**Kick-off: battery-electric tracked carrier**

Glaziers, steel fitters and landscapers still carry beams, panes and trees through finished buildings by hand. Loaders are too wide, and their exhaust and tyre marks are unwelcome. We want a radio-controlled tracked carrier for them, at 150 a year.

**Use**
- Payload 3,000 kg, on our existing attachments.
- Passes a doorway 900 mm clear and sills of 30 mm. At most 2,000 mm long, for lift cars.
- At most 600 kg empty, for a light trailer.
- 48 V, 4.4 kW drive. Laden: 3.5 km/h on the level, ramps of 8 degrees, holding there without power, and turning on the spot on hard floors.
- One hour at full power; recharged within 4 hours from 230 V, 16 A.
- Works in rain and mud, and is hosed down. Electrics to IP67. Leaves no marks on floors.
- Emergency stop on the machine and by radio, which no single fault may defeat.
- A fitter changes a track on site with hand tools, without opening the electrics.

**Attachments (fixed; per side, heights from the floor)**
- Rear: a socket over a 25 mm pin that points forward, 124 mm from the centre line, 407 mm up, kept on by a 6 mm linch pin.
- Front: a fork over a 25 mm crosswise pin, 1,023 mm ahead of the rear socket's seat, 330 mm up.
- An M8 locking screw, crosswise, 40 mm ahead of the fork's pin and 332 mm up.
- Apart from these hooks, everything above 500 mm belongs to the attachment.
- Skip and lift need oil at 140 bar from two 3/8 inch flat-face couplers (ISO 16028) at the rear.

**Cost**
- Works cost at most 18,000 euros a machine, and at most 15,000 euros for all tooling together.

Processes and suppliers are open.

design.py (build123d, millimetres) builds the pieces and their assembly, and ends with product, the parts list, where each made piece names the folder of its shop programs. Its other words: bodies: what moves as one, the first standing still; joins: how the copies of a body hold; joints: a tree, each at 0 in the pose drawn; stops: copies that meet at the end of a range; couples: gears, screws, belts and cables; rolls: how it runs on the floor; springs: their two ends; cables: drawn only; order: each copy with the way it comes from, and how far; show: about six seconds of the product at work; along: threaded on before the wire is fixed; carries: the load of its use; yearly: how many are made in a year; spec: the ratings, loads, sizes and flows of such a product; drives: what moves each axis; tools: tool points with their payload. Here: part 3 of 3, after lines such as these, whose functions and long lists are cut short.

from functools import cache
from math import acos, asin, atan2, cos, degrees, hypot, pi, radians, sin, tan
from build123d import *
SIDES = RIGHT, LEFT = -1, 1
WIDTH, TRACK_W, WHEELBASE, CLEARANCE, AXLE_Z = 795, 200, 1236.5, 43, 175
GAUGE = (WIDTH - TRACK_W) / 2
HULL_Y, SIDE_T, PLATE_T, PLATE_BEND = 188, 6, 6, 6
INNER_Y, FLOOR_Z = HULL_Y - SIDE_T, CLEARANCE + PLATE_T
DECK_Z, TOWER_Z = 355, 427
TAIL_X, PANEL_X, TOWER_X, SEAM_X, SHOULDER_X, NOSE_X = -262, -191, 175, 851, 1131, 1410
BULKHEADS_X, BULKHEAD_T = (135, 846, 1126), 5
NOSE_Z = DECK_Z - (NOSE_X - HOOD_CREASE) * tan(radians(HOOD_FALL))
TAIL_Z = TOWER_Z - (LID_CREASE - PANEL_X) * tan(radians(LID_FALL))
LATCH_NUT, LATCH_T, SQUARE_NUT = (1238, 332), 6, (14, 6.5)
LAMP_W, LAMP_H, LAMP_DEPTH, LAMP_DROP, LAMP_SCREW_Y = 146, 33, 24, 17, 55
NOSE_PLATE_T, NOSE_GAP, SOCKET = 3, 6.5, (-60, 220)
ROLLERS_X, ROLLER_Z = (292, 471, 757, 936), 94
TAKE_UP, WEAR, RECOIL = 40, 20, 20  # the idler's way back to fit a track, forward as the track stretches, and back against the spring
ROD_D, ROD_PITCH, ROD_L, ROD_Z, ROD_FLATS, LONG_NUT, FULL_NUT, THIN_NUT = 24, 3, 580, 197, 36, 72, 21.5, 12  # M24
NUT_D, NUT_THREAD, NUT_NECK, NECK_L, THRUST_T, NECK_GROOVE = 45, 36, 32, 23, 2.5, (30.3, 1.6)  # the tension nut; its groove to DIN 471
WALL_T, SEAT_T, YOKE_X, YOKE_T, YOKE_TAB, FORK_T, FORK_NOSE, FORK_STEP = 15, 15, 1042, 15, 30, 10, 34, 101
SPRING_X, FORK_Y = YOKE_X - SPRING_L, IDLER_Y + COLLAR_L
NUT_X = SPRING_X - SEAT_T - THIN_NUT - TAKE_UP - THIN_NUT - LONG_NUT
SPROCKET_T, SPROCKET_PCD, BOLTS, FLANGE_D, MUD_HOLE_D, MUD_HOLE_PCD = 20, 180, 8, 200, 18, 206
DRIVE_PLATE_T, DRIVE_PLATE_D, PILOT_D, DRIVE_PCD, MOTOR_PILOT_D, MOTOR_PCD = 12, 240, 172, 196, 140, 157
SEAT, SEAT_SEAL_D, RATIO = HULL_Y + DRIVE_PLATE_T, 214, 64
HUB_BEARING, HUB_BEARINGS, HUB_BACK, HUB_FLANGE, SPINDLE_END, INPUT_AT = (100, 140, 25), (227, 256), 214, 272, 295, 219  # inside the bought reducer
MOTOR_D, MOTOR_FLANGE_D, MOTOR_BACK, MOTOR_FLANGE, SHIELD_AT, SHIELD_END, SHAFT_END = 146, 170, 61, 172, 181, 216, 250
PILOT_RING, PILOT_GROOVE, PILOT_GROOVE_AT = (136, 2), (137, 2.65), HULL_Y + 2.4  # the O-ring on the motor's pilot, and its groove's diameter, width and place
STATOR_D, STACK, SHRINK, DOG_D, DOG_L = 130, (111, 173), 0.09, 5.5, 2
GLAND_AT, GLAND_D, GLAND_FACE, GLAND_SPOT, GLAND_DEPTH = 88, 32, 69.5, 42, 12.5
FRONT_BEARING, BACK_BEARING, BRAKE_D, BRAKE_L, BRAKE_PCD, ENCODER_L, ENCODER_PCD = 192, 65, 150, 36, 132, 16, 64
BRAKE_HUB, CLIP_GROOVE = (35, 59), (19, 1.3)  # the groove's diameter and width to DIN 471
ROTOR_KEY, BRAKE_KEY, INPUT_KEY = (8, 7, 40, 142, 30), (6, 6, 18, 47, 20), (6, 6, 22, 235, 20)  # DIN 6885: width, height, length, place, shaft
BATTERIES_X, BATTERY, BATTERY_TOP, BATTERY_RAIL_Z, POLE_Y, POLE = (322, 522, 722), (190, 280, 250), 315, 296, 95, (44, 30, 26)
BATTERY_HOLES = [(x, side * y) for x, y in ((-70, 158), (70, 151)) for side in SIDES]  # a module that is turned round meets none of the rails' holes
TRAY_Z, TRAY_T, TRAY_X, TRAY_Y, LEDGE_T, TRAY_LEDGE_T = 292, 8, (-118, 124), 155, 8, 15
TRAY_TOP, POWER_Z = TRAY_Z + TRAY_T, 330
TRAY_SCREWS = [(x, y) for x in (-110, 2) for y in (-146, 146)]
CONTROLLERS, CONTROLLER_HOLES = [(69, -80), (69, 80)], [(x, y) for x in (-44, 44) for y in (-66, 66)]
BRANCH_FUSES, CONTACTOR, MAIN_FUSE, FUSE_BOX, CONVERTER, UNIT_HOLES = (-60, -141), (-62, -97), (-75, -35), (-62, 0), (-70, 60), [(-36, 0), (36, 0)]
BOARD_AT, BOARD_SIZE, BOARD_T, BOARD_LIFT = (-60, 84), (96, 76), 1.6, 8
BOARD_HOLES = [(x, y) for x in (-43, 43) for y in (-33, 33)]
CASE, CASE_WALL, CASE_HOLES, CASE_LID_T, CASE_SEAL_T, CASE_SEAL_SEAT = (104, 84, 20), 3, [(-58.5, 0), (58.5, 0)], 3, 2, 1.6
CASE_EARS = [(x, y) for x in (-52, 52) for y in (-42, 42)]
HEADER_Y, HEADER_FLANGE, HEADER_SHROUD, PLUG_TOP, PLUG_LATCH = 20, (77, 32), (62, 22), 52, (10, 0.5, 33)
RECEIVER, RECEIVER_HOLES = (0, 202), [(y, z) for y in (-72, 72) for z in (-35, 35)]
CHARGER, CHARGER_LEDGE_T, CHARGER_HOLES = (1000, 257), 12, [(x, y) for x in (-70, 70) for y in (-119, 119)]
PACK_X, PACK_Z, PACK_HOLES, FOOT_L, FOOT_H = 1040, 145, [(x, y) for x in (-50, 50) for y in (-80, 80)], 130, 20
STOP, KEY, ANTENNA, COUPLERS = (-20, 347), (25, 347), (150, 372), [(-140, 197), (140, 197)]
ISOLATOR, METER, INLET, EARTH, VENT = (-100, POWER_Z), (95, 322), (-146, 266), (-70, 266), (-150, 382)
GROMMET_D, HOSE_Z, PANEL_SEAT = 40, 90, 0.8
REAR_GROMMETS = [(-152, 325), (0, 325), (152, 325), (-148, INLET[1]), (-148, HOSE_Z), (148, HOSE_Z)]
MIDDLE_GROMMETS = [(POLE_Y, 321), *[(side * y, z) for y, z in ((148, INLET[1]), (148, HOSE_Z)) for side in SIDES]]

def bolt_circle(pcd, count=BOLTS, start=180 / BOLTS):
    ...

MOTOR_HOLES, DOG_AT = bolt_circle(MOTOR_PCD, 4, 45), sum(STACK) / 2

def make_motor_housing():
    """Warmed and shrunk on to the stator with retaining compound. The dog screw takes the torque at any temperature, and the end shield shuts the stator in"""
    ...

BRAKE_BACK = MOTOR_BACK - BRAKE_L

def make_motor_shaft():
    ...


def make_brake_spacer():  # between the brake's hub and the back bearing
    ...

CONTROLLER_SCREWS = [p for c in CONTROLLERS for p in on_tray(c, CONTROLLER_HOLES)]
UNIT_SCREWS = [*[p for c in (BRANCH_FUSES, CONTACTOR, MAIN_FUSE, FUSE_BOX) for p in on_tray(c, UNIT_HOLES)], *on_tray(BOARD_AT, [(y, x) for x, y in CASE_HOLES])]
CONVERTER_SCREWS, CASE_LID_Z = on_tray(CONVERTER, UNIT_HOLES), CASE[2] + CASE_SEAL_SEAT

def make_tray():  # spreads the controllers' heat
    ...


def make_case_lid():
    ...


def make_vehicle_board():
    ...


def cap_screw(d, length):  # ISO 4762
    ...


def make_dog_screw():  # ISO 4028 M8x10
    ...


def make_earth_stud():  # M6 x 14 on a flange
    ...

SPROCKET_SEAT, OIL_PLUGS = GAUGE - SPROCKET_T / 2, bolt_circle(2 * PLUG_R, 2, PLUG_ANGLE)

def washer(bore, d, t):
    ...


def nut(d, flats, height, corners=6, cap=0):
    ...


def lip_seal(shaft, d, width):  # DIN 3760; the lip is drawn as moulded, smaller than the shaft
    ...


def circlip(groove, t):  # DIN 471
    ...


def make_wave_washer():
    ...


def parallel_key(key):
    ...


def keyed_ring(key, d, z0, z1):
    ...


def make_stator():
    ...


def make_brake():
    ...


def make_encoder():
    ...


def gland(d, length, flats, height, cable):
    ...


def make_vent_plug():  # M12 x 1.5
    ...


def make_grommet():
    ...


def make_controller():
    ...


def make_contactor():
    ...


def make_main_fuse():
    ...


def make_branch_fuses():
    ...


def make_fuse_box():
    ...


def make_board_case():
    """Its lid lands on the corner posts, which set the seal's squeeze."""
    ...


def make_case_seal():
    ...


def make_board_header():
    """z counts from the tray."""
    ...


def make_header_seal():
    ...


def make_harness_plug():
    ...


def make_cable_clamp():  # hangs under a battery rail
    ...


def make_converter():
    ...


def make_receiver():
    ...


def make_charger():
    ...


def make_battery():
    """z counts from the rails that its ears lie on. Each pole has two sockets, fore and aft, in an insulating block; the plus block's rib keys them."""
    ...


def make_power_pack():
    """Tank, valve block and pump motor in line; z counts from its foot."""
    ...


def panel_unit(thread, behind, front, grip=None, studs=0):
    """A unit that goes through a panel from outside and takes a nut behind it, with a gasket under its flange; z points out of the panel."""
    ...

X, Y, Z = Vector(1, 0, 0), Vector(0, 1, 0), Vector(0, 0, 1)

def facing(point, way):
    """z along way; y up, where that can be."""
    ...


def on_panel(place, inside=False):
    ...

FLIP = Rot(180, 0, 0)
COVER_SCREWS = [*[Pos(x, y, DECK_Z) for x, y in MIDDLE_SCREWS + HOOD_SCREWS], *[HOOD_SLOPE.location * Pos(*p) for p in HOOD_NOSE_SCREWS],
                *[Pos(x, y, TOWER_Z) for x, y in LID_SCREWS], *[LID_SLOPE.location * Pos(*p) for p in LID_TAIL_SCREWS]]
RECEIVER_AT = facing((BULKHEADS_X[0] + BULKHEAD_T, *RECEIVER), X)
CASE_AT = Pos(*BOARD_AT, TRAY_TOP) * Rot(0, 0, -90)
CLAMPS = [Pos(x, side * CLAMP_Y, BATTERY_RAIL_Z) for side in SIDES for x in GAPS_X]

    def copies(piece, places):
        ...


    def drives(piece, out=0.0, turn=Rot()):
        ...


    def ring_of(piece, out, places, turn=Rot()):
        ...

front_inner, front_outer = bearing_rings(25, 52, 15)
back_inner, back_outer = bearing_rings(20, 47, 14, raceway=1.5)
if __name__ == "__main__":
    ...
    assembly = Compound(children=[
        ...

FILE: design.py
        *drives(make_motor_housing()),  # Motor housing
        *ring_of(cap_screw(6, 30), MOTOR_FLANGE, MOTOR_HOLES, FLIP),  # Motor screw
        *drives(make_dog_screw(), DOG_AT, Pos(0, MOTOR_D / 2) * Rot(-90, 0, 0)),  # Stator screw, thread lock
        *drives(make_stator()),  # Motor stator
        *drives(keyed_ring(ROTOR_KEY, 84, *STACK)),  # Motor rotor
        *drives(make_motor_shaft()),  # Motor shaft
        *drives(parallel_key(ROTOR_KEY)),  # Rotor key
        *drives(parallel_key(BRAKE_KEY)),  # Brake key
        *drives(parallel_key(INPUT_KEY)),  # Input key
        *drives(front_inner, FRONT_BEARING),  # Front bearing inner
        *drives(front_outer, FRONT_BEARING),  # Front bearing outer
        *drives(back_inner, BACK_BEARING),  # Back bearing inner
        *drives(back_outer, BACK_BEARING),  # Back bearing outer
        *drives(make_wave_washer(), BACK_BEARING - 1.15),  # Wave washer
        *drives(lip_seal(25, 40, 7), SHIELD_END - 7),  # Shaft seal
        *drives(make_brake()),  # Brake
        *drives(make_brake_spacer(), BRAKE_HUB[1] + 0.1),  # Brake spacer
        *drives(keyed_ring(BRAKE_KEY, 35, *BRAKE_HUB)),  # Brake hub
        *drives(circlip(CLIP_GROOVE[0], 1.2), BRAKE_HUB[0] - CLIP_GROOVE[1]),  # Circlip
        *ring_of(cap_screw(6, 45), BRAKE_BACK, bolt_circle(BRAKE_PCD, 3, 0), FLIP),  # Brake screw
        *drives(make_encoder()),  # Encoder
        *drives(washer(10.04, 22, 9), BRAKE_BACK - 10),  # Encoder magnet
        *ring_of(cap_screw(4, 10), BRAKE_BACK - 3, bolt_circle(ENCODER_PCD, 2, 0), FLIP),  # Encoder screw
        *drives(gland(GLAND_D, 6, 36, 26, 21), GLAND_AT, Pos(0, GLAND_FACE) * Rot(-90, 0, 0)),  # Motor gland

        *copies(make_battery(), [Pos(x, 0, BATTERY_RAIL_Z) for x in BATTERIES_X[:2]]),  # Battery
        *copies(cap_screw(8, 12), [Pos(x + dx, y, BATTERY_RAIL_Z + 4) for x in BATTERIES_X[:2] for dx, y in BATTERY_HOLES]),  # Battery screw
        *copies(make_cable_clamp(), [place * Pos(0, 0, -LEDGE_T) for place in CLAMPS]),  # Cable clamp
        *copies(cap_screw(5, 16), CLAMPS),  # Clamp screw
        Pos(0, 0, TRAY_Z) * make_tray(),  # Tray-1
        *copies(cap_screw(6, 16), [Pos(*p, TRAY_TOP) for p in TRAY_SCREWS]),  # Tray screw
        *copies(make_controller(), [Pos(*p, TRAY_TOP) for p in CONTROLLERS]),  # Motor controller
        Pos(*CONTACTOR, TRAY_TOP) * make_contactor(),  # Contactor-1
        Pos(*MAIN_FUSE, TRAY_TOP) * make_main_fuse(),  # Main fuse-1
        Pos(*FUSE_BOX, TRAY_TOP) * make_fuse_box(),  # Fuse box-1
        Pos(*BRANCH_FUSES, TRAY_TOP) * make_branch_fuses(),  # Branch fuses-1
        Pos(*CONVERTER, TRAY_Z) * FLIP * make_converter(),  # Converter-1
        *copies(cap_screw(5, 14), [Pos(*p, TRAY_TOP + 6) for p in CONTROLLER_SCREWS + UNIT_SCREWS]),  # Unit screw
        *copies(cap_screw(5, 12), [Pos(*p, TRAY_Z - 6) * FLIP for p in CONVERTER_SCREWS]),  # Converter screw
        CASE_AT * make_board_case(),  # Board case-1
        CASE_AT * Pos(0, 0, CASE[2] - 0.2) * make_case_seal(),  # Case seal-1
        CASE_AT * Pos(0, 0, BOARD_LIFT) * make_vehicle_board(),  # Vehicle board-1
        *copies(cap_screw(3, 6), [CASE_AT * Pos(*p, BOARD_LIFT + BOARD_T) for p in BOARD_HOLES]),  # Board screw
        CASE_AT * Pos(0, HEADER_Y) * make_board_header(),  # Board header-1
        CASE_AT * Pos(0, HEADER_Y, CASE[2] - 0.2) * make_header_seal(),  # Header seal-1
        CASE_AT * Pos(0, HEADER_Y) * make_harness_plug(),  # Harness plug-1
        CASE_AT * Pos(0, 0, CASE_LID_Z) * make_case_lid(),  # Case lid-1
        *copies(cap_screw(4, 12), [CASE_AT * Pos(*p, CASE_LID_Z + CASE_LID_T) for p in CASE_EARS]),  # Case screw
        RECEIVER_AT * make_receiver(),  # Radio receiver-1
        *copies(cap_screw(5, 12), [RECEIVER_AT * Pos(*p, 6) for p in RECEIVER_HOLES]),  # Receiver screw
        Pos(CHARGER[0], 0, CHARGER[1]) * make_charger(),  # Charger-1
        *copies(cap_screw(6, 12), [Pos(CHARGER[0] + x, y, CHARGER[1] + 4) for x, y in CHARGER_HOLES]),  # Charger screw, thread lock
        Pos(PACK_X, 0, FLOOR_Z + FOOT_H) * make_power_pack(),  # Power pack-1
        *copies(cap_screw(8, 20), [Pos(PACK_X + x, y, FLOOR_Z + FOOT_H + 5) for x, y in PACK_HOLES]),  # Pack screw
        *copies(make_grommet(), [facing((x, *p), X) for x, places in zip(BULKHEADS_X, (REAR_GROMMETS, MIDDLE_GROMMETS)) for p in places]),  # Grommet
        on_panel(STOP) * panel_unit(22, 41, [(30, 10), (20, 10), (20, 18), (40, 18), (40, 30, -8)]),  # Stop button-1
        on_panel(KEY) * panel_unit(22, 41, [(30, 10, 2)], (2, 20, 24)),  # Key switch-1
        on_panel(ANTENNA) * panel_unit(22, 20, [(30, 16, -8)]),  # Antenna-1
        *copies(panel_unit(22, 31, [(30, 38, 2), (26, 38), (26, 48, 1)]), [on_panel(p) for p in COUPLERS]),  # Quick coupler
        facing((NOSE_X, *SOCKET), X) * panel_unit(22, 25, [(30, 6, 1), (20, 6), (20, 9, 1)]),  # Attachment socket-1
        on_panel(ISOLATOR) * panel_unit(52, 41, [(58, 6, 2), (30, 6), (30, 16)], (52, 12, 16), 22),  # Isolator-1
        on_panel(METER) * panel_unit(52, 41, [(58, 6, 2)]),  # Battery meter-1
        on_panel(INLET) * panel_unit(52, 41, [(58, 22, 4)], (20, 8, 4)),  # Mains inlet-1
        *copies(washer(22, 30, 1), [*[on_panel(p) for p in (STOP, KEY, ANTENNA, *COUPLERS)], facing((NOSE_X, *SOCKET), X)]),  # Small panel gasket
        *copies(washer(52, 58, 1), [on_panel(p) for p in (INLET, METER, ISOLATOR)]),  # Large panel gasket
        *copies(nut(22, 27, 5), [*[on_panel(p, True) for p in (STOP, KEY, ANTENNA, *COUPLERS)], facing((NOSE_X - PLATE_T, *SOCKET), -X)]),  # Small panel nut
        *copies(nut(52, 60, 6, 12), [on_panel(p, True) for p in (INLET, METER, ISOLATOR)]),  # Large panel nut
        on_panel(VENT) * make_vent_plug(),  # Vent plug-1
        on_panel(EARTH, True) * make_earth_stud(),  # Earth stud-1
        on_panel(EARTH, True) * Pos(0, 0, 2) * washer(6.4, 11, 0.7),  # Toothed washer-1
        on_panel(EARTH, True) * Pos(0, 0, 2.7) * washer(6.4, 12, 1.6),  # Earth lug-1
        on_panel(EARTH, True) * Pos(0, 0, 4.3) * nut(6, 10, 5.2, cap=1.8),  # Earth nut-1
    ])

# ---------------------------------------------------------------- Pieces

BLACK, RED, ZINC, STEEL = "#1b1b1c paint", "#c5142c paint", "zinc steel", "steel"
S355, S235, DC01 = "structural steel S355", "mild steel S235", "steel DC01"
REDUCER = "planetary track drive reducer 64:1, 2200 N m peak, 5000 rpm in, oil-filled, with metal face seal and tow release"
MOTOR = "frameless permanent-magnet motor 130 x 62, 48 V 2.2 kW, 10.5 N m at 2000 rpm, 28 N m peak, 5000 rpm at most, with thermistor"
BRAKE, ENCODER = "enclosed spring-applied brake 48 V 40 W, 32 N m, IP67", "potted magnetic sine-cosine encoder 5 V, IP67"
BOARD_CASE, CONNECTOR = "die-cast aluminium box 104 x 84 with feet and lid seal, IP67", "sealed keyed connector, 35 pins of 8 A: upright board header with flange seal, IP67"


def made(material, finish, *names):
    return {name: {"folder": name.lower().replace(" ", "_"), "material": material, "finish": finish} for name in names}


def bought(name, finish=None, grams=None, material=None, threads=None):
    return {k: v for k, v in {"bought": name, "finish": finish, "grams": grams, "material": material, "threads": threads}.items() if v}


def thread(male, d, pitch, z0, z1, at=(0, 0)):
    return {"male": male, "d": d, "pitch": pitch, "from": [*at, z0], "to": [*at, z1]}


pieces = {
    **made(S355, BLACK, "Hull side", "Main deck", "Rear deck", "Rear panel", "Rear bulkhead", "Middle bulkhead", "Front bulkhead", "Cheek", "Pin plate", "Rear pin", "Front pin", "Latch plate", "Drive plate",
           "Battery rail", "Tray ledge", "Charger ledge", "Pack foot", "Frame dowel", "End plate", "Fender", "Hatch lug", "Frame pad", "Guide rail", "Thrust wall", "Fork plate", "Yoke plate", "Spring guide",
           "Right channel", "Left channel", "Inner wall"),
    **made(S235, BLACK, "Belly", "Shoulder bar", "Eye strap", "Lamp guard", "Hatch"),
    **made(S235, RED, "Hood rib", "Lid rib", "Cross rib", "Hood cross rib", "Cover stiffener"),
    **made(DC01, RED, "Middle cover", "Front hood", "Rear lid", "Nose plate"),
    **made("foam", "black rubber", "Middle gasket", "Hood gasket", "Lid gasket"),  # closed-cell EPDM, self-adhesive
    **made("HDPE", "black plastic", "Slide strip"),
    **made("steel C45", BLACK, "Roller"),
    **made("steel C45", ZINC, "Roller axle", "Idler axle", "Axle collar", "Idler collar", "Idler spacer", "Tension nut"),
    **made(S355, ZINC, "Spring seat", "Cage washer", "Cage tube"),
    **made("ductile iron", BLACK, "Idler"),
    **made("wear steel 450 HB", BLACK, "Sprocket"),
    **made("spring steel", BLACK, "Recoil spring"),
    **made("alloy steel 42CrMo4", STEEL, "Motor shaft"),
    **made("steel C45", STEEL, "Brake spacer"),
    **made("aluminium 6061-T6", "aluminium", "Motor housing", "End shield"),
    **made("aluminium 5052-H32", "aluminium", "Tray", "Case lid"),
    **made("FR4", "green", "Vehicle board"),
    **{name: bought(size) for name, size in {
        "Nose screw, thread lock": "ISO4762 M8x14", "Lamp screw": "ISO4762 M5x16", "Hatch washer": "ISO7089 M8",
        "Frame screw, thread lock": "ISO4762 M16x35", "Slide screw, thread lock": "ISO10642 M6x25", "Roller washer": "ISO7089 M20", "Axle set screw": "ISO4026 M6x16",
        "Drive screw, thread lock": "ISO4762 M12x30", "Sprocket washer": "ISO7089 M10", "Motor screw": "ISO4762 M6x30", "Brake screw": "ISO4762 M6x45", "Encoder screw": "ISO4762 M4x10",
        "Battery screw": "ISO4762 M8x12", "Clamp screw": "ISO4762 M5x16", "Tray screw": "ISO4762 M6x16", "Unit screw": "ISO4762 M5x14", "Converter screw": "ISO4762 M5x12", "Board screw": "ISO4762 M3x6", "Case screw": "ISO4762 M4x12",
        "Receiver screw": "ISO4762 M5x12", "Charger screw, thread lock": "ISO4762 M6x12", "Pack screw": "ISO4762 M8x20", "Flange O-ring": "ORING 214x2",
        "Front bearing inner": "BEARING 6205", "Front bearing outer": "BEARING 6205", "Back bearing inner": "BEARING 6204", "Back bearing outer": "BEARING 6204"}.items()},
    **{name: bought(size, ZINC) for name, size in {
        "Cover screw": "ISO4762 M6x12", "Hatch screw": "ISO7380 M8x16", "Roller screw, thread lock": "ISO4762 M20x35", "Inner roller screw, thread lock": "ISO4017 M20x35",
        "Sprocket screw": "ISO4762 M10x35", "Tension screw": f"ROD M24x{ROD_L}", "Seat nut": "ISO4035 M24", "Lock nut": "ISO4035 M24", "Stop nut": "ISO4035 M24", "Cage nut, thread lock": "ISO4032 M24"}.items()},
    "Tension washer": bought("support ring DIN 988 S 32 x 45 x 2.5", "blackened steel", 15, "spring steel"),
    "Tension circlip": bought("circlip DIN 471 32 x 1.5", "blackened steel", 3.5, "spring steel"),
    "Stator screw, thread lock": bought("set screw with dog point ISO 4028 M8x10", "blackened steel", 2.5, "steel", [thread(True, 8, 1.25, 0, DOG_L - 10)]),
    "Roller shim": bought("slotted shim 50 x 50 x 1 for M20", "stainless steel", 14, "stainless steel 304"),
    "Earth stud": bought("flanged earth weld stud M6 x 14, masked for coating", "stainless steel", 5, "stainless steel 304", [thread(True, 6, 1, 16, 2)]),
    "Earth nut": bought("ISO7040 M6", "stainless steel"),
    "Cover washer": bought("large washer ISO 7093 M6", ZINC, 3, "steel"),
    "Gasket limiter": bought("spacer washer 6.4 x 12 x 2", ZINC, 1, "steel"),
    "Sealing washer": bought("sealing washer 8 x 16 with bonded EPDM", ZINC, 2, "steel"),
    "Lamp sealing washer": bought("sealing washer 5 x 12 with bonded EPDM", ZINC, 1, "steel"),
    "Frame washer": bought("bonded seal washer 17 x 30 x 3, steel with NBR lip", ZINC, 10, "steel"),
    "Circlip": bought("circlip DIN 471 20 x 1.2", "blackened steel", 1.3, "spring steel"),
    "Square nut": bought("square weld nut DIN 928 M8, masked for coating", "stainless steel", 6, "stainless steel 304", [thread(False, 8, 1.25, 0, SQUARE_NUT[1])]),
    "Weld nut": bought("weld nut DIN 929 M8", RED, 6, "steel", [thread(False, 8, 1.25, 0, NOSE_GAP)]),
    "Track": bought("non-marking rubber track 200 x 72.7 x 46, steel cord and forged links", "#d9d9d1 rubber", 38000, "rubber"),
    "Wheel bearing inner": bought("sealed ball bearing 6208-2RS", STEEL, 110, "steel"),
    "Wheel bearing outer": bought("sealed ball bearing 6208-2RS", STEEL, 260, "steel"),
    "Idler bearing inner": bought("sealed ball bearing 6306-2RS", STEEL, 100, "steel"),
    "Idler bearing outer": bought("sealed ball bearing 6306-2RS", STEEL, 250, "steel"),
    "Reducer spindle": bought(REDUCER, BLACK, 6500, "ductile iron", [*[thread(False, 12, 1.75, SEAT, HUB_BACK - 2, p) for p in bolt_circle(DRIVE_PCD)], *[thread(False, 6, 1, HULL_Y, HULL_Y + 17, p) for p in MOTOR_HOLES]]),
    "Reducer hub": bought(REDUCER, BLACK, 9500, "steel", [thread(False, 10, 1.5, SPROCKET_SEAT, HUB_FLANGE, p) for p in bolt_circle(SPROCKET_PCD)]),
    **{name: bought(REDUCER, finish, grams, "steel") for name, finish, grams in [
        ("Reducer input", STEEL, 600), ("Reducer cover", BLACK, 550), ("Release cap", BLACK, 320), ("Oil plug", "blackened steel", 5),
        ("Hub bearing cone", STEEL, 550), ("Hub bearing cup", STEEL, 600), ("Fixed seal ring", STEEL, 150), ("Turning seal ring", STEEL, 150)]},
    "Wave washer": {**bought("bearing preload wave washer 40 x 47", STEEL, 2, "spring steel"), "flexible": True},
    "Shaft seal": bought("shaft seal DIN 3760 A 25 x 40 x 7 FKM", "black rubber", 8, "rubber FKM"),
    "Pilot O-ring": bought(f"ORING {PILOT_RING[0]}x{PILOT_RING[1]}", "black rubber", material="rubber NBR"),
    "Rotor key": bought("parallel key DIN 6885 A 8 x 7 x 40", STEEL, 17, "steel"),
    "Brake key": bought("parallel key DIN 6885 A 6 x 6 x 18", STEEL, 5, "steel"),
    "Input key": bought("parallel key DIN 6885 A 6 x 6 x 22", STEEL, 6, "steel"),
    "Motor stator": bought(MOTOR, "copper", 3600),
    "Motor rotor": bought(MOTOR, STEEL, 1900),
    "Brake": bought(BRAKE, "blackened steel", 3300, threads=[thread(False, 4, 0.7, BRAKE_BACK, BRAKE_BACK + 10, p) for p in bolt_circle(ENCODER_PCD, 2, 0)]),
    "Brake hub": bought(BRAKE, STEEL, 130),
    "Encoder": bought(ENCODER, "black plastic", 40),
    "Encoder magnet": bought(ENCODER, STEEL, 15),
    "Motor gland": bought("cable gland M32 x 1.5 with an insert for four cores, IP68", "nickel", 70, "brass", [thread(True, GLAND_D, 1.5, 0, -6)]),
    "Lamp gland": bought("cable gland M12 x 1.5", "nickel", 12, "brass", [thread(True, 12, 1.5, 0, -5)]),
    "Vent plug": bought("membrane vent plug M12 x 1.5, IP67", "black plastic", 3, "PA6", [thread(True, 12, 1.5, 0, -10)]),
    "Battery": bought("lithium battery module 48 V 60 Ah with BMS, fuse, disconnect, thermistor and keyed touch-proof sockets, IP67", "#4a5058 paint", 24000),
    "Motor controller": bought("motor controller 48 V, 60 A and 150 A peak, CAN, brake output, safe torque off input, covered terminals, IP67", "#30343a plastic", 1100),

    "Contactor": bought("sealed main contactor 48 V 200 A with precharge, mirror contact and terminal covers, coil 12 V 6 W, IP67", "black plastic", 450),
    "Main fuse": bought("sealed fuse holder with 150 A 80 V fuse, IP67", "#7a2a20 plastic", 120),
    "Branch fuses": bought("sealed fuse holder, two ways, with 60 A 58 V fuses, IP67", "#7a2a20 plastic", 90),
    "Fuse box": bought("sealed fuse box 58 V, 2 x 10 A, with return bar, IP67", "black plastic", 90),
    "Converter": bought("DC-DC converter 48 V to 12 V 8 A, IP67", "aluminium", 220),
    "Radio receiver": bought("radio control receiver 12 V 2 W, CAN, with two safety relays of 6 A that open on stop or a lost link, IP67", "#e0b020 plastic", 500),
    "Charger": bought("battery charger 230 V to 48 V 40 A with mains fuse, CAN and drive interlock contact, IP67", "aluminium", 4200),
    "Power pack": bought("hydraulic power pack 48 V 1.2 kW 160 bar with tank, start relay and 4/3 valve with two coils 12 V 18 W, covered terminals, IP67", "#2d3f66 paint", 11000),
    "Board case": bought(BOARD_CASE, "aluminium", 150, "aluminium A380", [*[thread(False, 3, 0.5, BOARD_LIFT, BOARD_LIFT - 6, p) for p in BOARD_HOLES], *[thread(False, 4, 0.7, CASE_LID_Z, CASE_LID_Z - 10, p) for p in CASE_EARS]]),
    "Case seal": bought(BOARD_CASE, "black rubber", 3, "silicone"),
    "Board header": bought(CONNECTOR, "black plastic", 35, "PBT-GF30"),
    "Header seal": bought(CONNECTOR, "black rubber", 2, "silicone"),
    "Harness plug": bought("sealed keyed connector, 35 sockets of 8 A: latching cable plug, IP67", "black plastic", 30, "PBT-GF30"),
    "Cable clamp": bought("hinged cable clamp with M5 insert", "black plastic", 5, "PA6", [thread(False, 5, 0.8, 0, -10)]),
    "Lamp": bought("LED lamp bar 12 V 9 W, IP67", "black plastic", 160, "aluminium", threads=[thread(False, 5, 0.8, 0, 10, (side * LAMP_SCREW_Y, 0)) for side in SIDES]),
    "Lamp lens": bought("LED lamp bar 12 V 9 W, IP67", "#a9abad plastic", 15),
    "Grommet": bought("rubber grommet 34 x 40 x 5", "black rubber", 6, "rubber EPDM"),
    "Toothed washer": bought("toothed lock washer DIN 6797 A 6.4", ZINC, 0.3, "spring steel"),
    "Earth lug": bought("ring terminal M6", "tin", 1, "copper"),
    **{name: bought(title, finish, grams, threads=[thread(True, d, 1.5, 0, -16)]) for name, title, finish, grams, d in [
        ("Stop button", "emergency stop button 22 mm, two break contacts, IP67", "red plastic", 60, 22), ("Key switch", "key switch 22 mm 60 V 10 A, IP67", "chrome", 60, 22),
        ("Antenna", "panel antenna 2.4 GHz, low dome", "black plastic", 25, 22), ("Quick coupler", "flat-face bulkhead coupler ISO 16028 3/8", ZINC, 260, 22),
        ("Attachment socket", "panel socket 4 poles with cap, IP67", "black plastic", 30, 22), ("Isolator", "battery isolator switch 48 V 250 A with terminal boots, IP67", "red plastic", 280, 52),
        ("Battery meter", "battery and hour meter 48 V, 52 mm, IP67", "black plastic", 90, 52), ("Mains inlet", "mains inlet 230 V 16 A with cap and cord grip, IP67", "blue plastic", 110, 52)]},
    "Small panel gasket": bought("flat gasket 22 x 30 x 1 EPDM", "black rubber", 0.3, "rubber EPDM"),
    "Large panel gasket": bought("flat gasket 52 x 58 x 1 EPDM", "black rubber", 0.6, "rubber EPDM"),
    "Small panel nut": bought("panel nut M22 x 1.5", ZINC, 10, "steel", [thread(False, 22, 1.5, 0, 5)]),
    "Large panel nut": bought("panel nut M52 x 1.5", "black plastic", 10, "PA6", [thread(False, 52, 1.5, 0, 6)]),
}
pieces["Tension nut"]["threads"] = [thread(False, ROD_D, ROD_PITCH, LONG_NUT, LONG_NUT - NUT_THREAD)]


# ---------------------------------------------------------------- Bodies, joints, joins and order

def names(piece, count, first=1):
    return [f"{piece}-{k}" for k in range(first, first + count)]


def put(what, way=None, travel=None):
    step = {"put": [what] if isinstance(what, str) else what}
    return step if way is None else {**step, "from": list(way), "travel": travel}


def put_along(what, *moves):
    return {**put(what), "path": [list(move) for move in moves]}


def behind_panel(what, place, clear=45):
    """The way from the rear panel's inside out through the lid's opening."""
    return put_along(what, X * clear, (0, -place[0] / 2, 0.1), (0, 0, 362 - place[1]), X * 60, Z * 130)


def group(name, steps, way, travel):
    return [{"group": name, "steps": steps}, put("@" + name, way, travel)]


# All screws are set with medium thread lock, which also seals the threads that pierce the hull. The earth stud and its nut stay bare and dry.
bodies, joints, couples, stops, springs, drives, joins = {"hull": []}, [], [], [], [], [], []
hull_steps, side_steps, track_steps = [], [], []


def join(how, piece, others):
    joins.extend([piece, other, how] for other in others)


for k, (side, hand) in enumerate(zip(SIDES, ("right", "left"))):
    def one(piece):
        return f"{piece}-{k + 1}"

    def own(piece, count, skip=0):
        return names(piece, count, skip + k * count + 1)

    def hinge(name, on, at, parts, axis=Y, **more):
        bodies[name] = parts
        joints.append({"name": name, "type": "hinge", "on": on, "moves": name, "at": list(at), "axis": list(axis), **more})

    out, y, beam = Y * side, side * GAUGE, f"{hand.title()} channel-1"
    sprocket, rotor, tension, recoil, adjuster, lock = (f"{hand} {what}" for what in ("sprocket", "rotor", "tension", "recoil", "adjuster", "lock"))

    # Hull welds: MAG fillets, all round the outer skin, so that it is watertight.
    join("weld", one("Hull side"), ["Belly-1", "Rear panel-1", "Rear bulkhead-1", "Middle bulkhead-1", "Front bulkhead-1", "Main deck-1", "Rear deck-1", "Pin plate-1",
                                    *map(one, ("Shoulder bar", "Eye strap", "Drive plate", "Battery rail", "Tray ledge", "Charger ledge")), *own("Frame dowel", 2)])
    join("weld", one("Cheek"), ["Belly-1", "Front bulkhead-1", "Main deck-1", one("Front pin"), one("Latch plate"), one("Square nut")])
    join("weld", one("Rear pin"), ["Rear bulkhead-1", "Pin plate-1"])
    join("weld", "Belly-1", [one("Pack foot")])
    join("weld", "Pin plate-1", [one("Eye strap")])

    # Track frame, with its rollers.
    rails, pads, lugs, fenders = own("Guide rail", 4), own("Frame pad", 3), own("Hatch lug", 2), own("Fender", 2)
    join("weld", beam, [one("Inner wall"), one("End plate"), one("Thrust wall"), *rails[:3], *pads, *lugs, *fenders])
    join("weld", one("Inner wall"), [one("End plate"), one("Thrust wall"), rails[3], *pads])
    frame = [put(beam), put(one("Inner wall"), -out, 20), put(one("Thrust wall"), -Z, 200), put(rails, X, 470), put(lugs, -Z, 190), put(one("End plate"), -X, 30), put(fenders, out, 20), put(pads, -out, 20)]
    rollers = []
    for n, x in enumerate(ROLLERS_X):
        shell, axle = own("Roller", 4)[n], own("Roller axle", 4)[n]
        inner, outer, collar = (own(p, 8)[2 * n:2 * n + 2] for p in ("Wheel bearing inner", "Wheel bearing outer", "Axle collar"))
        hinge(f"{hand} roller {n + 1}", "hull", (x, y, ROLLER_Z), [shell, *outer])
        couples.append({"follows": f"{hand} roller {n + 1}", "drive": sprocket, "between": [shell, one("Sprocket")], "belt": one("Track")})
        join("press", shell, outer)
        join("press", axle, inner)
        rollers += group(f"{hand} roller unit {n + 1}", [put(shell), put(axle, out, 140), put([inner[0], outer[0]], out, 40), put([inner[1], outer[1]], -out, 40), put(collar[0], out, 20), put(collar[1], -out, 20)], -Z, 125)
    # The roller screws clamp the axles in their slots, over shims chosen to fill the gap; 150 N m.
    rollers.append(put(own("Roller shim", 8), -Z, 70))
    for way, first, screw in ((out, 0, "Roller screw, thread lock"), (-out, 1, "Inner roller screw, thread lock")):
        rollers += [put(own("Roller washer", 8)[first::2], way, 10), put(own(screw, 4), way, 40)]

    # Tensioner: the tension nut bears on the thrust wall and drives the screw forward, with the caged spring and the fork on it.
    # Both nuts are worked through the hatch; the lock nut is run forward before the idler is drawn back.
    # The take-up ends here where a new track is taut, which is 0. A stretched track takes up to WEAR more, until the stop nuts meet the tension nut
    forks, set_screws, stop_nuts, cage_washers = own("Fork plate", 2), own("Axle set screw", 2), own("Stop nut", 2), own("Cage washer", 2)
    inner, outer, collar = own("Idler bearing inner", 2), own("Idler bearing outer", 2), own("Idler collar", 2)
    turns = 360 * TAKE_UP / ROD_PITCH
    hinge(adjuster, "hull", (NUT_X, y, ROD_Z), [*map(one, ("Tension nut", "Tension washer", "Tension circlip"))], X, holds_by=[one("Lock nut"), one("Tension nut")], range=[0, turns], after={lock: turns})
    bodies[lock] = [one("Lock nut")]
    bodies[tension] = [*map(one, ("Tension screw", "Seat nut", "Spring seat", "Cage tube", "Cage nut, thread lock")), *cage_washers, *stop_nuts]
    bodies[recoil] = [*forks, *set_screws, *inner, *collar, *map(one, ("Yoke plate", "Spring guide", "Idler axle", "Idler spacer"))]
    joints += [{"name": tension, "type": "slide", "on": "hull", "moves": tension, "at": [SPRING_X, y, ROD_Z], "axis": list(X), "range": [-TAKE_UP, 0], "after": {lock: turns}},
               {"name": lock, "type": "screw", "on": tension, "moves": lock, "at": [NUT_X + LONG_NUT, y, ROD_Z], "axis": list(X), "pitch": ROD_PITCH, "range": [0, turns]},
               {"name": recoil, "type": "slide", "on": tension, "moves": recoil, "at": [YOKE_X, y, ROD_Z], "axis": list(X), "range": [-RECOIL, 0]}]
    hinge(f"{hand} idler", recoil, (WHEELBASE, y, AXLE_Z), [one("Idler"), *outer])
    couples += [{"follows": tension, "drive": adjuster, "ratio": -ROD_PITCH / 360, "between": [one("Tension screw"), one("Tension nut")]},
                {"follows": f"{hand} idler", "drive": sprocket, "between": [one("Idler"), one("Sprocket")], "belt": one("Track")}]
    stops += [{"joint": tension, "at": -TAKE_UP, "between": [one("Lock nut"), one("Tension nut")]}, {"joint": tension, "at": 0, "between": [one("Idler"), one("Track")]},
              {"joint": lock, "at": turns, "between": [one("Lock nut"), one("Seat nut")]}, {"joint": lock, "at": 0, "between": [one("Lock nut"), one("Tension nut")]},
              {"joint": recoil, "at": -RECOIL, "between": [forks[0], one("Spring seat")]}, {"joint": recoil, "at": 0, "between": [one("Yoke plate"), cage_washers[1]]}]
    springs.append({"copy": one("Recoil spring"), "from": [tension, [SPRING_X, y, ROD_Z]], "to": [recoil, [YOKE_X, y, ROD_Z]]})
    join("weld", one("Yoke plate"), [*forks, one("Spring guide")])
    join("snap", one("Tension circlip"), [one("Tension nut")])
    join("press", one("Idler"), outer)
    wheel = [put(one("Idler")), put([inner[0], outer[0]], out, 30), put(one("Idler spacer"), -out, 90), put([inner[1], outer[1]], -out, 30)]
    yoke = [put(one("Yoke plate")), put(one("Spring guide"), -X, 20), put(forks[0], out, 20), put(forks[1], -out, 20)]
    # The spring is squeezed in a press while the cage nut is run down on to the tube.
    fork = [put(one("Tension screw")), put(one("Seat nut"), -X, 280), put(one("Lock nut"), -X, 170), put(one("Tension nut"), -X, 160), put(one("Tension washer"), -X, 90),
            put(one("Spring seat"), X, 385), put(cage_washers[0], X, 375), put(one("Cage tube"), X, 365), put(one("Recoil spring"), X, 375), *group(f"{hand} yoke", yoke, X, 355),
            put(cage_washers[1], X, 45), put(one("Cage nut, thread lock"), X, 35),
            *group(f"{hand} idler wheel", wheel, X, 170), put(collar, X, 90), put(one("Idler axle"), out, 150), put(set_screws, X, 30)]
    frame += [*group(f"{hand} fork", fork, X, 780), *[put_along(piece, X * -70, Z * -200) for piece in (one("Tension circlip"), *stop_nuts)], *rollers,
              put(one("Hatch"), out, 50), put(own("Hatch washer", 2), out, 10), put(own("Hatch screw", 2), out, 25), put(own("Slide strip", 2), Z, 20), put(own("Slide screw, thread lock", 4), Z, 40)]

    cones, cups, plugs = own("Hub bearing cone", 2), own("Hub bearing cup", 2), own("Oil plug", 2)
    hub = [*map(one, ("Reducer hub", "Reducer cover", "Release cap", "Turning seal ring")), *cups, *plugs]
    hinge(sprocket, "hull", (0, y, AXLE_Z), [one("Sprocket"), *hub, *own("Sprocket washer", BOLTS), *own("Sprocket screw", BOLTS)])
    hinge(rotor, "hull", (0, side * STACK[1], AXLE_Z), [*map(one, ("Motor shaft", "Motor rotor", "Rotor key", "Brake key", "Input key", "Brake spacer", "Brake hub", "Circlip", "Encoder magnet",
                                                                   "Front bearing inner", "Back bearing inner", "Reducer input"))])
    drives.append({"joint": sprocket, "by": [one("Motor stator"), one("Motor rotor")], "rated": 605, "peak": 1550, "speed": 461, "brake": True})
    couples.append({"follows": rotor, "drive": sprocket, "ratio": -RATIO, "between": [one("Reducer input"), one("Reducer hub")], "unit": True})
    join("press", one("End shield"), [one("Shaft seal"), one("Front bearing outer")])
    join("press", one("Motor shaft"), [*map(one, ("Front bearing inner", "Back bearing inner", "Motor rotor", "Rotor key", "Brake key", "Input key"))])
    join("snap", one("Circlip"), [one("Motor shaft")])
    join("glue", one("Motor shaft"), [one("Encoder magnet")])  # retaining compound
    join("press", one("Motor housing"), [one("Motor stator")])
    join("glue", one("Lamp"), [one("Lamp lens")])  # bonded by the lamp's maker
    shaft = [put(one("Motor shaft")), put(one("Rotor key"), Z, 15), put(one("Motor rotor"), -out, 165),
             put([one("Front bearing inner"), one("Front bearing outer")], out, 65), put([one("Back bearing inner"), one("Back bearing outer")], -out, 75), put(one("Brake spacer"), -out, 60), put(one("Brake key"), Z, 15)]
    housing = [put(one("Motor housing")), put(one("Wave washer"), out, 130), put(one("Motor stator"), out, 100), put(one("Stator screw, thread lock"), Z, 15)]
    motor = [put(one("End shield")), put(one("Shaft seal"), out, 10), put(one("Pilot O-ring"), out, 30), *group(f"{hand} motor shaft", shaft, -out, 85), *group(f"{hand} motor case", housing, -out, 175), put(one("Input key"), Z, 15)]
    drive = [put([one("Reducer spindle"), one("Reducer input"), one("Fixed seal ring"), *cones, *hub]), put(one("Flange O-ring"), -out, 20),
             put(one("Sprocket"), out, 90), put(own("Sprocket washer", BOLTS), out, 10), put(own("Sprocket screw", BOLTS), out, 50), *group(f"{hand} motor", motor, -out, 70), put(own("Motor screw", 4), -out, 35),
             put([one("Brake"), one("Brake hub")], -out, 55), put(one("Circlip"), -out, 30), put(own("Brake screw", 3), -out, 50), put([one("Encoder"), one("Encoder magnet")], -out, 20), put(own("Encoder screw", 2), -out, 20)]
    drive_screws = own("Drive screw, thread lock", BOLTS)
    side_steps += [*group(f"{hand} drive", drive, out, 210), put_along(drive_screws[5], out * -90, X * side * 55, Z * 400), put_along(drive_screws[6], out * -90, X * side * -55, Z * 400),
                   put_along([*drive_screws[:5], drive_screws[7]], out * -90, Z * 400), put(one("Motor gland"), Z, 15),
                   *group(f"{hand} track frame", frame, out, 60), *[put_along(own(piece, 6)[2 * n + upper], out * -45, Z * (20 - 30 * upper), out * -75, X * aside, Z * 315)
                   for n, aside in enumerate((50, -50, -20)) for upper in (0, 1) for piece in ("Frame washer", "Frame screw, thread lock")]]
    track_steps.append({"put": [one("Track")], "in_place": "wound"})  # an endless belt, levered over the wheels with the idler drawn back, then tensioned through the hatch
    hull_steps += [put(one("Cheek"), out, 60), put(one("Hull side"), out, 30), *[put(one(p), out, 30) for p in ("Drive plate", "Shoulder bar", "Front pin", "Square nut", "Latch plate")], put(own("Frame dowel", 2), -out, 40),
                   put([one("Battery rail"), one("Tray ledge"), one("Charger ledge")], Z, 170)]

join("weld", "Belly-1", ["Rear panel-1", "Rear bulkhead-1", "Middle bulkhead-1", "Front bulkhead-1", "Lamp guard-1"])
join("weld", "Main deck-1", ["Rear bulkhead-1", "Middle bulkhead-1", "Pin plate-1", "Belly-1", "Lamp guard-1"])
join("weld", "Rear deck-1", ["Pin plate-1", "Rear panel-1", "Rear bulkhead-1", "Lamp guard-2"])
join("weld", "Rear panel-1", ["Lamp guard-2", "Earth stud-1"])
join("solder", "Vehicle board-1", ["Board header-1"])
join("snap", "Harness plug-1", ["Board header-1"])
join("weld", "Nose plate-1", names("Weld nut", 4))  # projection welds
covers = {}
for n, (cover, gasket, ribs) in enumerate((("Middle cover-1", "Middle gasket-1", [names("Cross rib", 2), names("Cover stiffener", 2)]), ("Front hood-1", "Hood gasket-1", [names("Hood cross rib", 2), names("Hood rib", 2)]),
                                           ("Rear lid-1", "Lid gasket-1", [names("Cross rib", 2, 3), names("Lid rib", 2)]))):
    limiters = names("Gasket limiter", 4, 4 * n + 1)
    join("weld", cover, sum(ribs, []))  # short stitches
    join("glue", cover, [gasket, *limiters])
    covers[cover] = {"group": cover[:-2].lower(), "steps": [put(cover), *[put(pair, -Z, 50) for pair in ribs], put(limiters, -Z, 50), put(gasket, -Z, 50)]}
for n in range(len(REAR_GROMMETS + MIDDLE_GROMMETS)):
    join("snap", f"Grommet-{n + 1}", ["Rear bulkhead-1" if n < len(REAR_GROMMETS) else "Middle bulkhead-1"])

order = [
    put("Belly-1"), put(names("Pack foot", 2), Z, 300), put(["Rear panel-1", "Rear bulkhead-1", "Middle bulkhead-1", "Front bulkhead-1"], Z, 312), put("Earth stud-1", X, 20), *hull_steps,
    put("Main deck-1", Z, 100), put("Pin plate-1", Z, 80), put(names("Rear pin", 2), X, 50), put("Rear deck-1", Z, 30), put("Eye strap-1", -Y, 30), put("Eye strap-2", Y, 30),
    put("Lamp guard-1", X + Z * 0.2, 60), put("Lamp guard-2", Z * 0.2 - X, 60),
    *side_steps, *track_steps,
    put(names("Grommet", len(REAR_GROMMETS)), X, 15), put(names("Grommet", len(MIDDLE_GROMMETS), len(REAR_GROMMETS) + 1), -X, 15),
    put("Small panel gasket-6", X, 10), put("Attachment socket-1", X, 30), put_along("Small panel nut-6", X * -120, Z * 200),
    *group("nose", [put("Nose plate-1"), put(names("Weld nut", 4), -X, 20)], X, 40),
    *[put_along(fasteners, X * -120, Z * 200) for fasteners in (names("Sealing washer", 4), names("Nose screw, thread lock", 4))],
    *[step for k, way in enumerate((X, -X)) for step in (put_along(f"Lamp gland-{k + 1}", way * -120, Z * 100), put([f"Lamp-{k + 1}", f"Lamp lens-{k + 1}"], way, 40),
      *[put_along(names(piece, 2, 2 * k + 1), way * -120, Z * 100) for piece in ("Lamp sealing washer", "Lamp screw")])],
    put("Vent plug-1", -X, 20),
    behind_panel("Toothed washer-1", EARTH), behind_panel("Earth lug-1", EARTH), behind_panel("Earth nut-1", EARTH),
    put([*names("Small panel gasket", 5), *names("Large panel gasket", 3)], -X, 10),
    *[step for unit, ring, place in zip(("Stop button-1", "Key switch-1", "Antenna-1", *names("Quick coupler", 2), "Mains inlet-1", "Battery meter-1", "Isolator-1"),
                                        (*names("Small panel nut", 5), *names("Large panel nut", 3)), (STOP, KEY, ANTENNA, *COUPLERS, INLET, METER, ISOLATOR))
      for step in (put(unit, -X, 80), behind_panel(ring, place, 62 if place == ISOLATOR else 45))],
    put("Power pack-1", Z, 305), put(names("Pack screw", 4), Z, 25), put("Charger-1", Z, 110), put(names("Charger screw, thread lock", 4), Z, 15),
    put_along("Radio receiver-1", X * 120, Z * 250), put_along(names("Receiver screw", 4), X * 120, Z * 250),
    *group("electrics", [put("Tray-1"), put("Converter-1", -Z, 20), put(names("Converter screw", 2), -Z, 15),
                         put([*names("Motor controller", 2), "Contactor-1", "Main fuse-1", "Branch fuses-1", "Fuse box-1"], Z, 20), put(["Board case-1", "Case seal-1"], Z, 20), put(names("Unit screw", 18), Z, 15),
                         *group("board", [put("Vehicle board-1"), put(["Board header-1", "Header seal-1"], Z, 10)], Z, 20), put(names("Board screw", 4), Z, 20),
                         put("Case lid-1", Z, 40), put(names("Case screw", 4), Z, 15), put("Harness plug-1", Z, 20)], Z, 180), put(names("Tray screw", 4), Z, 20),
    *[put_along(names("Cable clamp", 2, 2 * k + 1), Y * side * -60, Z * 120) for k, side in enumerate(SIDES)], put(names("Clamp screw", 4), Z, 20),
    put(names("Battery", 2), Z, 300), put(names("Battery screw", 8), Z, 15),
    covers["Middle cover-1"], put_along("@middle cover", Z * 33, X * 23, Z * 60), covers["Front hood-1"], put("@front hood", Z, 60), covers["Rear lid-1"], put("@rear lid", Z, 50),
    *[put(f"{piece}-{n + 1}", Plane(place).z_dir, 20) for n, place in enumerate(COVER_SCREWS) for piece in ("Cover washer", "Cover screw")],
]


# ---------------------------------------------------------------- Cables and hoses, all

def lead(d, colour, *corners):
    """A cable along straight runs, with a bend of a good three diameters at each corner."""
    points = [Vector(p) for p in corners]
    ways = [(b - a).normalized() for a, b in zip(points, points[1:])]
    through = [(points[0], ways[0])]
    for p, before, after in zip(points[1:], ways, ways[1:]):
        back = 3.2 * d * tan(acos(before.dot(after)) / 2)
        through += [(p - before * back, before), (p + after * back, after)]
    through.append((points[-1], ways[-1]))
    kept = [stop for stop, later in zip(through, [*through[1:], None]) if not later or (later[0] - stop[0]).length > 1]
    return {"d": d, "finish": f"{colour} rubber", "through": [["hull", [round(v, 2) for v in p], [round(v, 4) for v in way]] for p, way in kept]}


def over(d, colour, start, height, end):
    """Up from one socket, across at that height, and down into another."""
    return lead(d, colour, start, (*start[:2], height), (*end[:2], height), end)


def from_board(d, place, height, *corners):
    """Out of the harness plug, at that place from its middle."""
    x, y = BOARD_AT[0] + HEADER_Y + place[0], BOARD_AT[1] + place[1]
    return lead(d, "black", (x, y, TRAY_TOP + PLUG_TOP), (x, y, height), *corners)


def forward(upper, lower):
    """The way along a side wall, each as y and z: beside the controller and through the rear bulkhead, then under the battery rail and through the middle one."""
    return (20, *upper), (160, *upper), (208, *lower)


FIRST, SECOND, PLUG_X = *BATTERIES_X[:2], POLE[0] / 2 - 5
POST_Z, SOCKET_X, SOCKET_Z, SOCKET_TOP, FUSES_Z = TRAY_TOP + 59, CONTROLLERS[0][0] - 24, TRAY_TOP + 60, TRAY_TOP + 80, TRAY_TOP + 34
MINUS_X, PLUS_X, DATA_Z, RELAY = CONTROLLERS[0][0] + 14, CONTROLLERS[0][0] + 36, BATTERY_TOP + 10, Vector(PACK_X + 135, 0, PACK_Z + 75)
UNITS_X, CONVERTER_X, CONVERTER_Z, BRANCH_X = PANEL_X + 41, CONVERTER[0] - 30, TRAY_Z - 20, BRANCH_FUSES[0] + 30
OUT_X, OUT_Y, OUT_Z = CONTACTOR[0] + 12, CONTACTOR[1] - 18, TRAY_TOP + 67
MOTOR_CORES = [(8, "orange", -3, -4.5, 9), (8, "orange", -3, 4.5, 9), (8, "orange", 5, 0, 0), (3, "grey", -8.5, 0, 16)]  # diameter, colour, place in the gland, and height in the socket

# Rails
#   48 V, 120 Ah from two lithium modules in parallel, each with its own fuse and disconnect, plugged in 25 mm2. Nothing hangs on their plus ahead of the isolator.
#     Isolator, 150 A main fuse and contactor feed both motor controllers (92 A at full power) and, through a 60 A branch fuse and 10 mm2, the power pack (30 A).
#     The charger (40 A) feeds in between main fuse and contactor, through the other 60 A branch fuse and 10 mm2. All returns go straight to the modules' minus.
#   48 V auxiliary, 2 x 10 A from the fuse box: key switch, then battery meter and converter.
#   12 V, 8 A from the converter: vehicle board (4.1 A in use), and from it receiver, lamps, contactor coil, pump relay and the valve's two coils.
#   230 V, 16 A from the inlet to the charger, clamped under the right rail; its earth goes to a welded stud of its own on the rear panel.
# Each motor: three silicone cores of 16 mm2 (50 A rated, 135 A peak) and a thermistor lead to its controller. Each brake (48 V, 0.8 A) and encoder (5 V): a lead to that controller.
# Stop circuit, two wired channels that no processor can bridge. Each runs through a contact of the stop button and a safety relay of the receiver.
#   The first feeds the coils of contactor, pump relay and valve. The second also runs through the charger's interlock, which opens while mains is plugged in,
#   and feeds the controllers' safe torque off inputs: without it the motors are dead and the brakes apply.
#   It also holds a relay on the board closed, through which the first feeds the valve: so the valve drops out with either.
#   The board reads both channels, that relay, and the contactor's mirror contact.
# CAN: board to left and right controller; board to receiver, and on through both batteries and the charger to the attachment socket.
#   Once heat cuts a motor back, the board stops both tracks and sets both brakes when the torque still allowed to either falls to 1.1 times what it gives.
cables = [
    *[lead(10, colour, (FIRST + PLUG_X, side * POLE_Y, POWER_Z), (SECOND - PLUG_X, side * POLE_Y, POWER_Z)) for side, colour in zip(SIDES, ("red", "black"))],
    lead(10, "red", (FIRST - PLUG_X, -POLE_Y, POWER_Z), (270, -POLE_Y, POWER_Z), (190, -161, POWER_Z), (-136, -161, POWER_Z), (-136, ISOLATOR[0] - 20, POWER_Z)),
    lead(10, "red", (-138, ISOLATOR[0] + 20, POWER_Z), (-138, MAIN_FUSE[1], POWER_Z), (MAIN_FUSE[0] - 30, MAIN_FUSE[1], POWER_Z)),
    lead(10, "red", (-52, MAIN_FUSE[1] - 13, POWER_Z), (-52, CONTACTOR[1] + 42, POWER_Z)),
    lead(10, "red", (OUT_X + 8, OUT_Y, OUT_Z), (-22, OUT_Y, OUT_Z), (22, -144, POST_Z), (PLUS_X, -144, POST_Z), (PLUS_X, -86, POST_Z)),
    lead(10, "black", (FIRST - PLUG_X, POLE_Y, POWER_Z), (270, POLE_Y, POWER_Z), (190, 155, 332), (128, 155, 332), (MINUS_X, 155, 372), (MINUS_X, 86, POST_Z)),
    *[lead(10, colour, (x, -74, POST_Z), (x, 74, POST_Z)) for x, colour in ((PLUS_X, "red"), (MINUS_X, "black"))],
    *[lead(d, colour, (x, side * GLAND_AT + y, AXLE_Z + 58), (x, side * GLAND_AT + y, SOCKET_Z + z), (SOCKET_X, side * GLAND_AT + y, SOCKET_Z + z)) for side in SIDES for d, colour, x, y, z in MOTOR_CORES],
    *[lead(5, "black", (0, side * 40, AXLE_Z + BRAKE_D / 2), (0, side * 40, SOCKET_Z), (SOCKET_X, side * 40, SOCKET_Z)) for side in SIDES],
    *[lead(5, "grey", (0, side * 17, AXLE_Z + 25), (0, side * 17, SOCKET_Z), (SOCKET_X, side * 30, SOCKET_Z)) for side in SIDES],
    # Power pack and charger.
    lead(7, "red", (OUT_X, OUT_Y - 9, OUT_Z), (OUT_X, -148, OUT_Z), (OUT_X, -148, TRAY_TOP + 30)),
    lead(7, "red", (BRANCH_X, -148, 318), (-10, -148, 318), *forward((-156, 317), (-157, 273)), (1085, -157, 273), (1118, -115, 273), (RELAY.X, -80, RELAY.Z), RELAY + (0, -25, 0)),
    over(7, "red", (-58, MAIN_FUSE[1] - 4, TRAY_TOP + 38), 374, (-80, BRANCH_FUSES[1], TRAY_TOP + 30)),
    lead(7, "red", (BRANCH_X, -135, 318), (-10, -135, 318), *forward((-145, 317), (-155, 263)), (CHARGER[0] + 40, -155, 263), (CHARGER[0] + 40, -108, 273)),
    lead(7, "black", (SECOND + PLUG_X, POLE_Y, 332), (865, POLE_Y, 332), (895, POLE_Y, 310), (CHARGER[0] - 85, POLE_Y, 310)),
    lead(7, "black", (SECOND + PLUG_X, POLE_Y, 324), (877, POLE_Y, 320), (877, POLE_Y, RELAY.Z), (RELAY.X, POLE_Y, RELAY.Z), RELAY + (0, 25, 0)),
    lead(9, "blue", (UNITS_X, *INLET), (CHARGER[0], INLET[0], INLET[1] + 2), (CHARGER[0], -108, INLET[1] + 6)),
    lead(4, "green", (UNITS_X, INLET[0] + 15, INLET[1]), (-130, INLET[0] + 15, INLET[1]), (-130, EARTH[0] - 20, EARTH[1]), (PANEL_X + 10, EARTH[0] - 20, EARTH[1]), (PANEL_X + 9.5, EARTH[0] - 5.5, EARTH[1])),
    # Auxiliary supply.
    over(4, "red", (-51, MAIN_FUSE[1] + 6, TRAY_TOP + 38), 357, (-51, 0, FUSES_Z)),
    over(4, "black", (MINUS_X, 80, TRAY_TOP + 66), 386, (-38, -8, FUSES_Z)),
    lead(4, "red", (-84, -4, FUSES_Z), (-84, -4, 357), (-122, KEY[0] - 4, KEY[1]), (UNITS_X, KEY[0] - 4, KEY[1])),
    *[lead(4, colour, (x0, y0, z0), (x, y0, z0), (x, CONVERTER[1] + y, CONVERTER_Z), (CONVERTER_X, CONVERTER[1] + y, CONVERTER_Z))
      for colour, x0, y0, z0, x, y in (("red", UNITS_X, KEY[0] + 4, KEY[1], -136, -16), ("black", FUSE_BOX[0] - 30, 8, 322, -124, -8), ("black", UNITS_X, METER[0], METER[1], -136, 16))],
    # The harness of the vehicle board.
    from_board(5, (-6, -6), 370, (-125, CONVERTER[1] + 8, 370), (-125, CONVERTER[1] + 8, CONVERTER_Z), (CONVERTER_X, CONVERTER[1] + 8, CONVERTER_Z)),
    from_board(5, (6, -9), 397, (55, 100, 397), (55, 100, SOCKET_TOP)),
    over(5, "violet", (55, 40, SOCKET_TOP), 397, (55, -40, SOCKET_TOP)),
    from_board(6, (6, -25), 374, (-20, 6, 374), (10, 6, 331), (163, 6, 325), (163, 6, RECEIVER[1] + 51)),
    from_board(5, (-6, -16), 370, (-108, STOP[0], 370), (-130, STOP[0], STOP[1]), (UNITS_X, *STOP)),
    from_board(5, (-6, -25), 392, (CONTACTOR[0] + 16, CONTACTOR[1] + 12, 392), (CONTACTOR[0] + 16, CONTACTOR[1] + 12, TRAY_TOP + 60)),
    from_board(4, (-6, 20), 382, (-105, 104, 382), (-150, 0, TAIL_Z - LAMP_DROP), (PANEL_X, 0, TAIL_Z - LAMP_DROP)),
    from_board(4, (6, 27), 366, (-30, 162, 366), *forward((162, 319), (157, 272)), (1085, 157, 272), (1118, 122, 280), (1320, 0, NOSE_Z - LAMP_DROP), (NOSE_X, 0, NOSE_Z - LAMP_DROP)),
    from_board(4, (6, 21), 372, (-24, 156, 372), *forward((156, 314), (151, 272)), (1078, 151, 272), (1112, 112, 272), (RELAY.X, 10, 282), RELAY + (0, 10, 15)),
    from_board(4, (6, 15), 378, (-18, 149, 378), *forward((149, 314), (145, 272)), (CHARGER[0] - 50, 145, 272), (CHARGER[0] - 50, 108, 272)),
    from_board(4, (6, 9), 384, (-12, 143, 384), *forward((143, 319), (144, 263)), (866, 144, 263), (870, 130, 234), (915, 115, 234), (1000, 0, 234), (PACK_X - 23, 0, 234)),
    # Antenna and CAN.
    lead(3, "black", (163, -8, RECEIVER[1] + 51), (163, -8, 325), (24, -8, 325), (24, -8, 400), (-105, ANTENNA[0] - 30, 400), (-135, ANTENNA[0], ANTENNA[1]), (PANEL_X + 20, *ANTENNA)),
    lead(4, "violet", (163, 22, RECEIVER[1] + 51), (163, 22, DATA_Z), (250, 0, DATA_Z), (FIRST - 15, 0, DATA_Z)),
    lead(4, "violet", (FIRST + 15, 0, DATA_Z), (SECOND - 15, 0, DATA_Z)),
    lead(4, "violet", (SECOND + 15, 0, DATA_Z), (630, 0, DATA_Z), (700, 100, 252), (790, 152, 256), (835, 152, 263), (CHARGER[0] - 20, 152, 263), (CHARGER[0] - 20, 108, 268)),
    lead(4, "violet", (CHARGER[0] + 85, SOCKET[0], 290), (1220, SOCKET[0], 290), (1340, *SOCKET), (NOSE_X - 25, *SOCKET)),
    # Hydraulic hoses, pressure and return, 1/4 inch.
    *[lead(14, "black", (PACK_X, side * 70, PACK_Z), (PACK_X, side * 150, PACK_Z), (920, side * 151, HOSE_Z), (-92, side * 151, HOSE_Z), (-92, y, z), (PANEL_X + 31, y, z)) for side, (y, z) in zip(SIDES, COUPLERS)],
]

product = {
    "name": "Battery-electric tracked carrier robot",
    "yearly": 150,
    "pieces": pieces, "bodies": bodies, "joins": joins, "joints": joints, "stops": stops, "couples": couples, "springs": springs, "drives": drives, "cables": cables, "order": order,
    "rolls": {"along": [1, 0, 0], "wheels": [["right sprocket", "Sprocket-1"], ["left sprocket", "Sprocket-2"]]},
    "tools": [{"on": "Main deck-1", "at": [WHEELBASE / 2, 0, DECK_Z], "payload_kg": 3000}],  # the load lies on an attachment that hangs on the four pins
    "carries": [{"on": [*names("Rear pin", 2), *names("Front pin", 2)], "newtons": 29400}],
    "show": [{"light": True, "seconds": 0.5}, {"move": {"roll": 1100}, "seconds": 2.5}, {"move": {"roll": -400}, "seconds": 2.5}, {"move": {"roll": 0}, "seconds": 1}],
    # IP67 is the rating of each electric unit and of the board's case; the hull round them is sealed against jets and puddles
    "spec": {"size": [1750, WIDTH, None], "grams": 505000, "volts": 48, "watts": 4400, "ip": 67, "use": "vehicle, outdoor"},
}
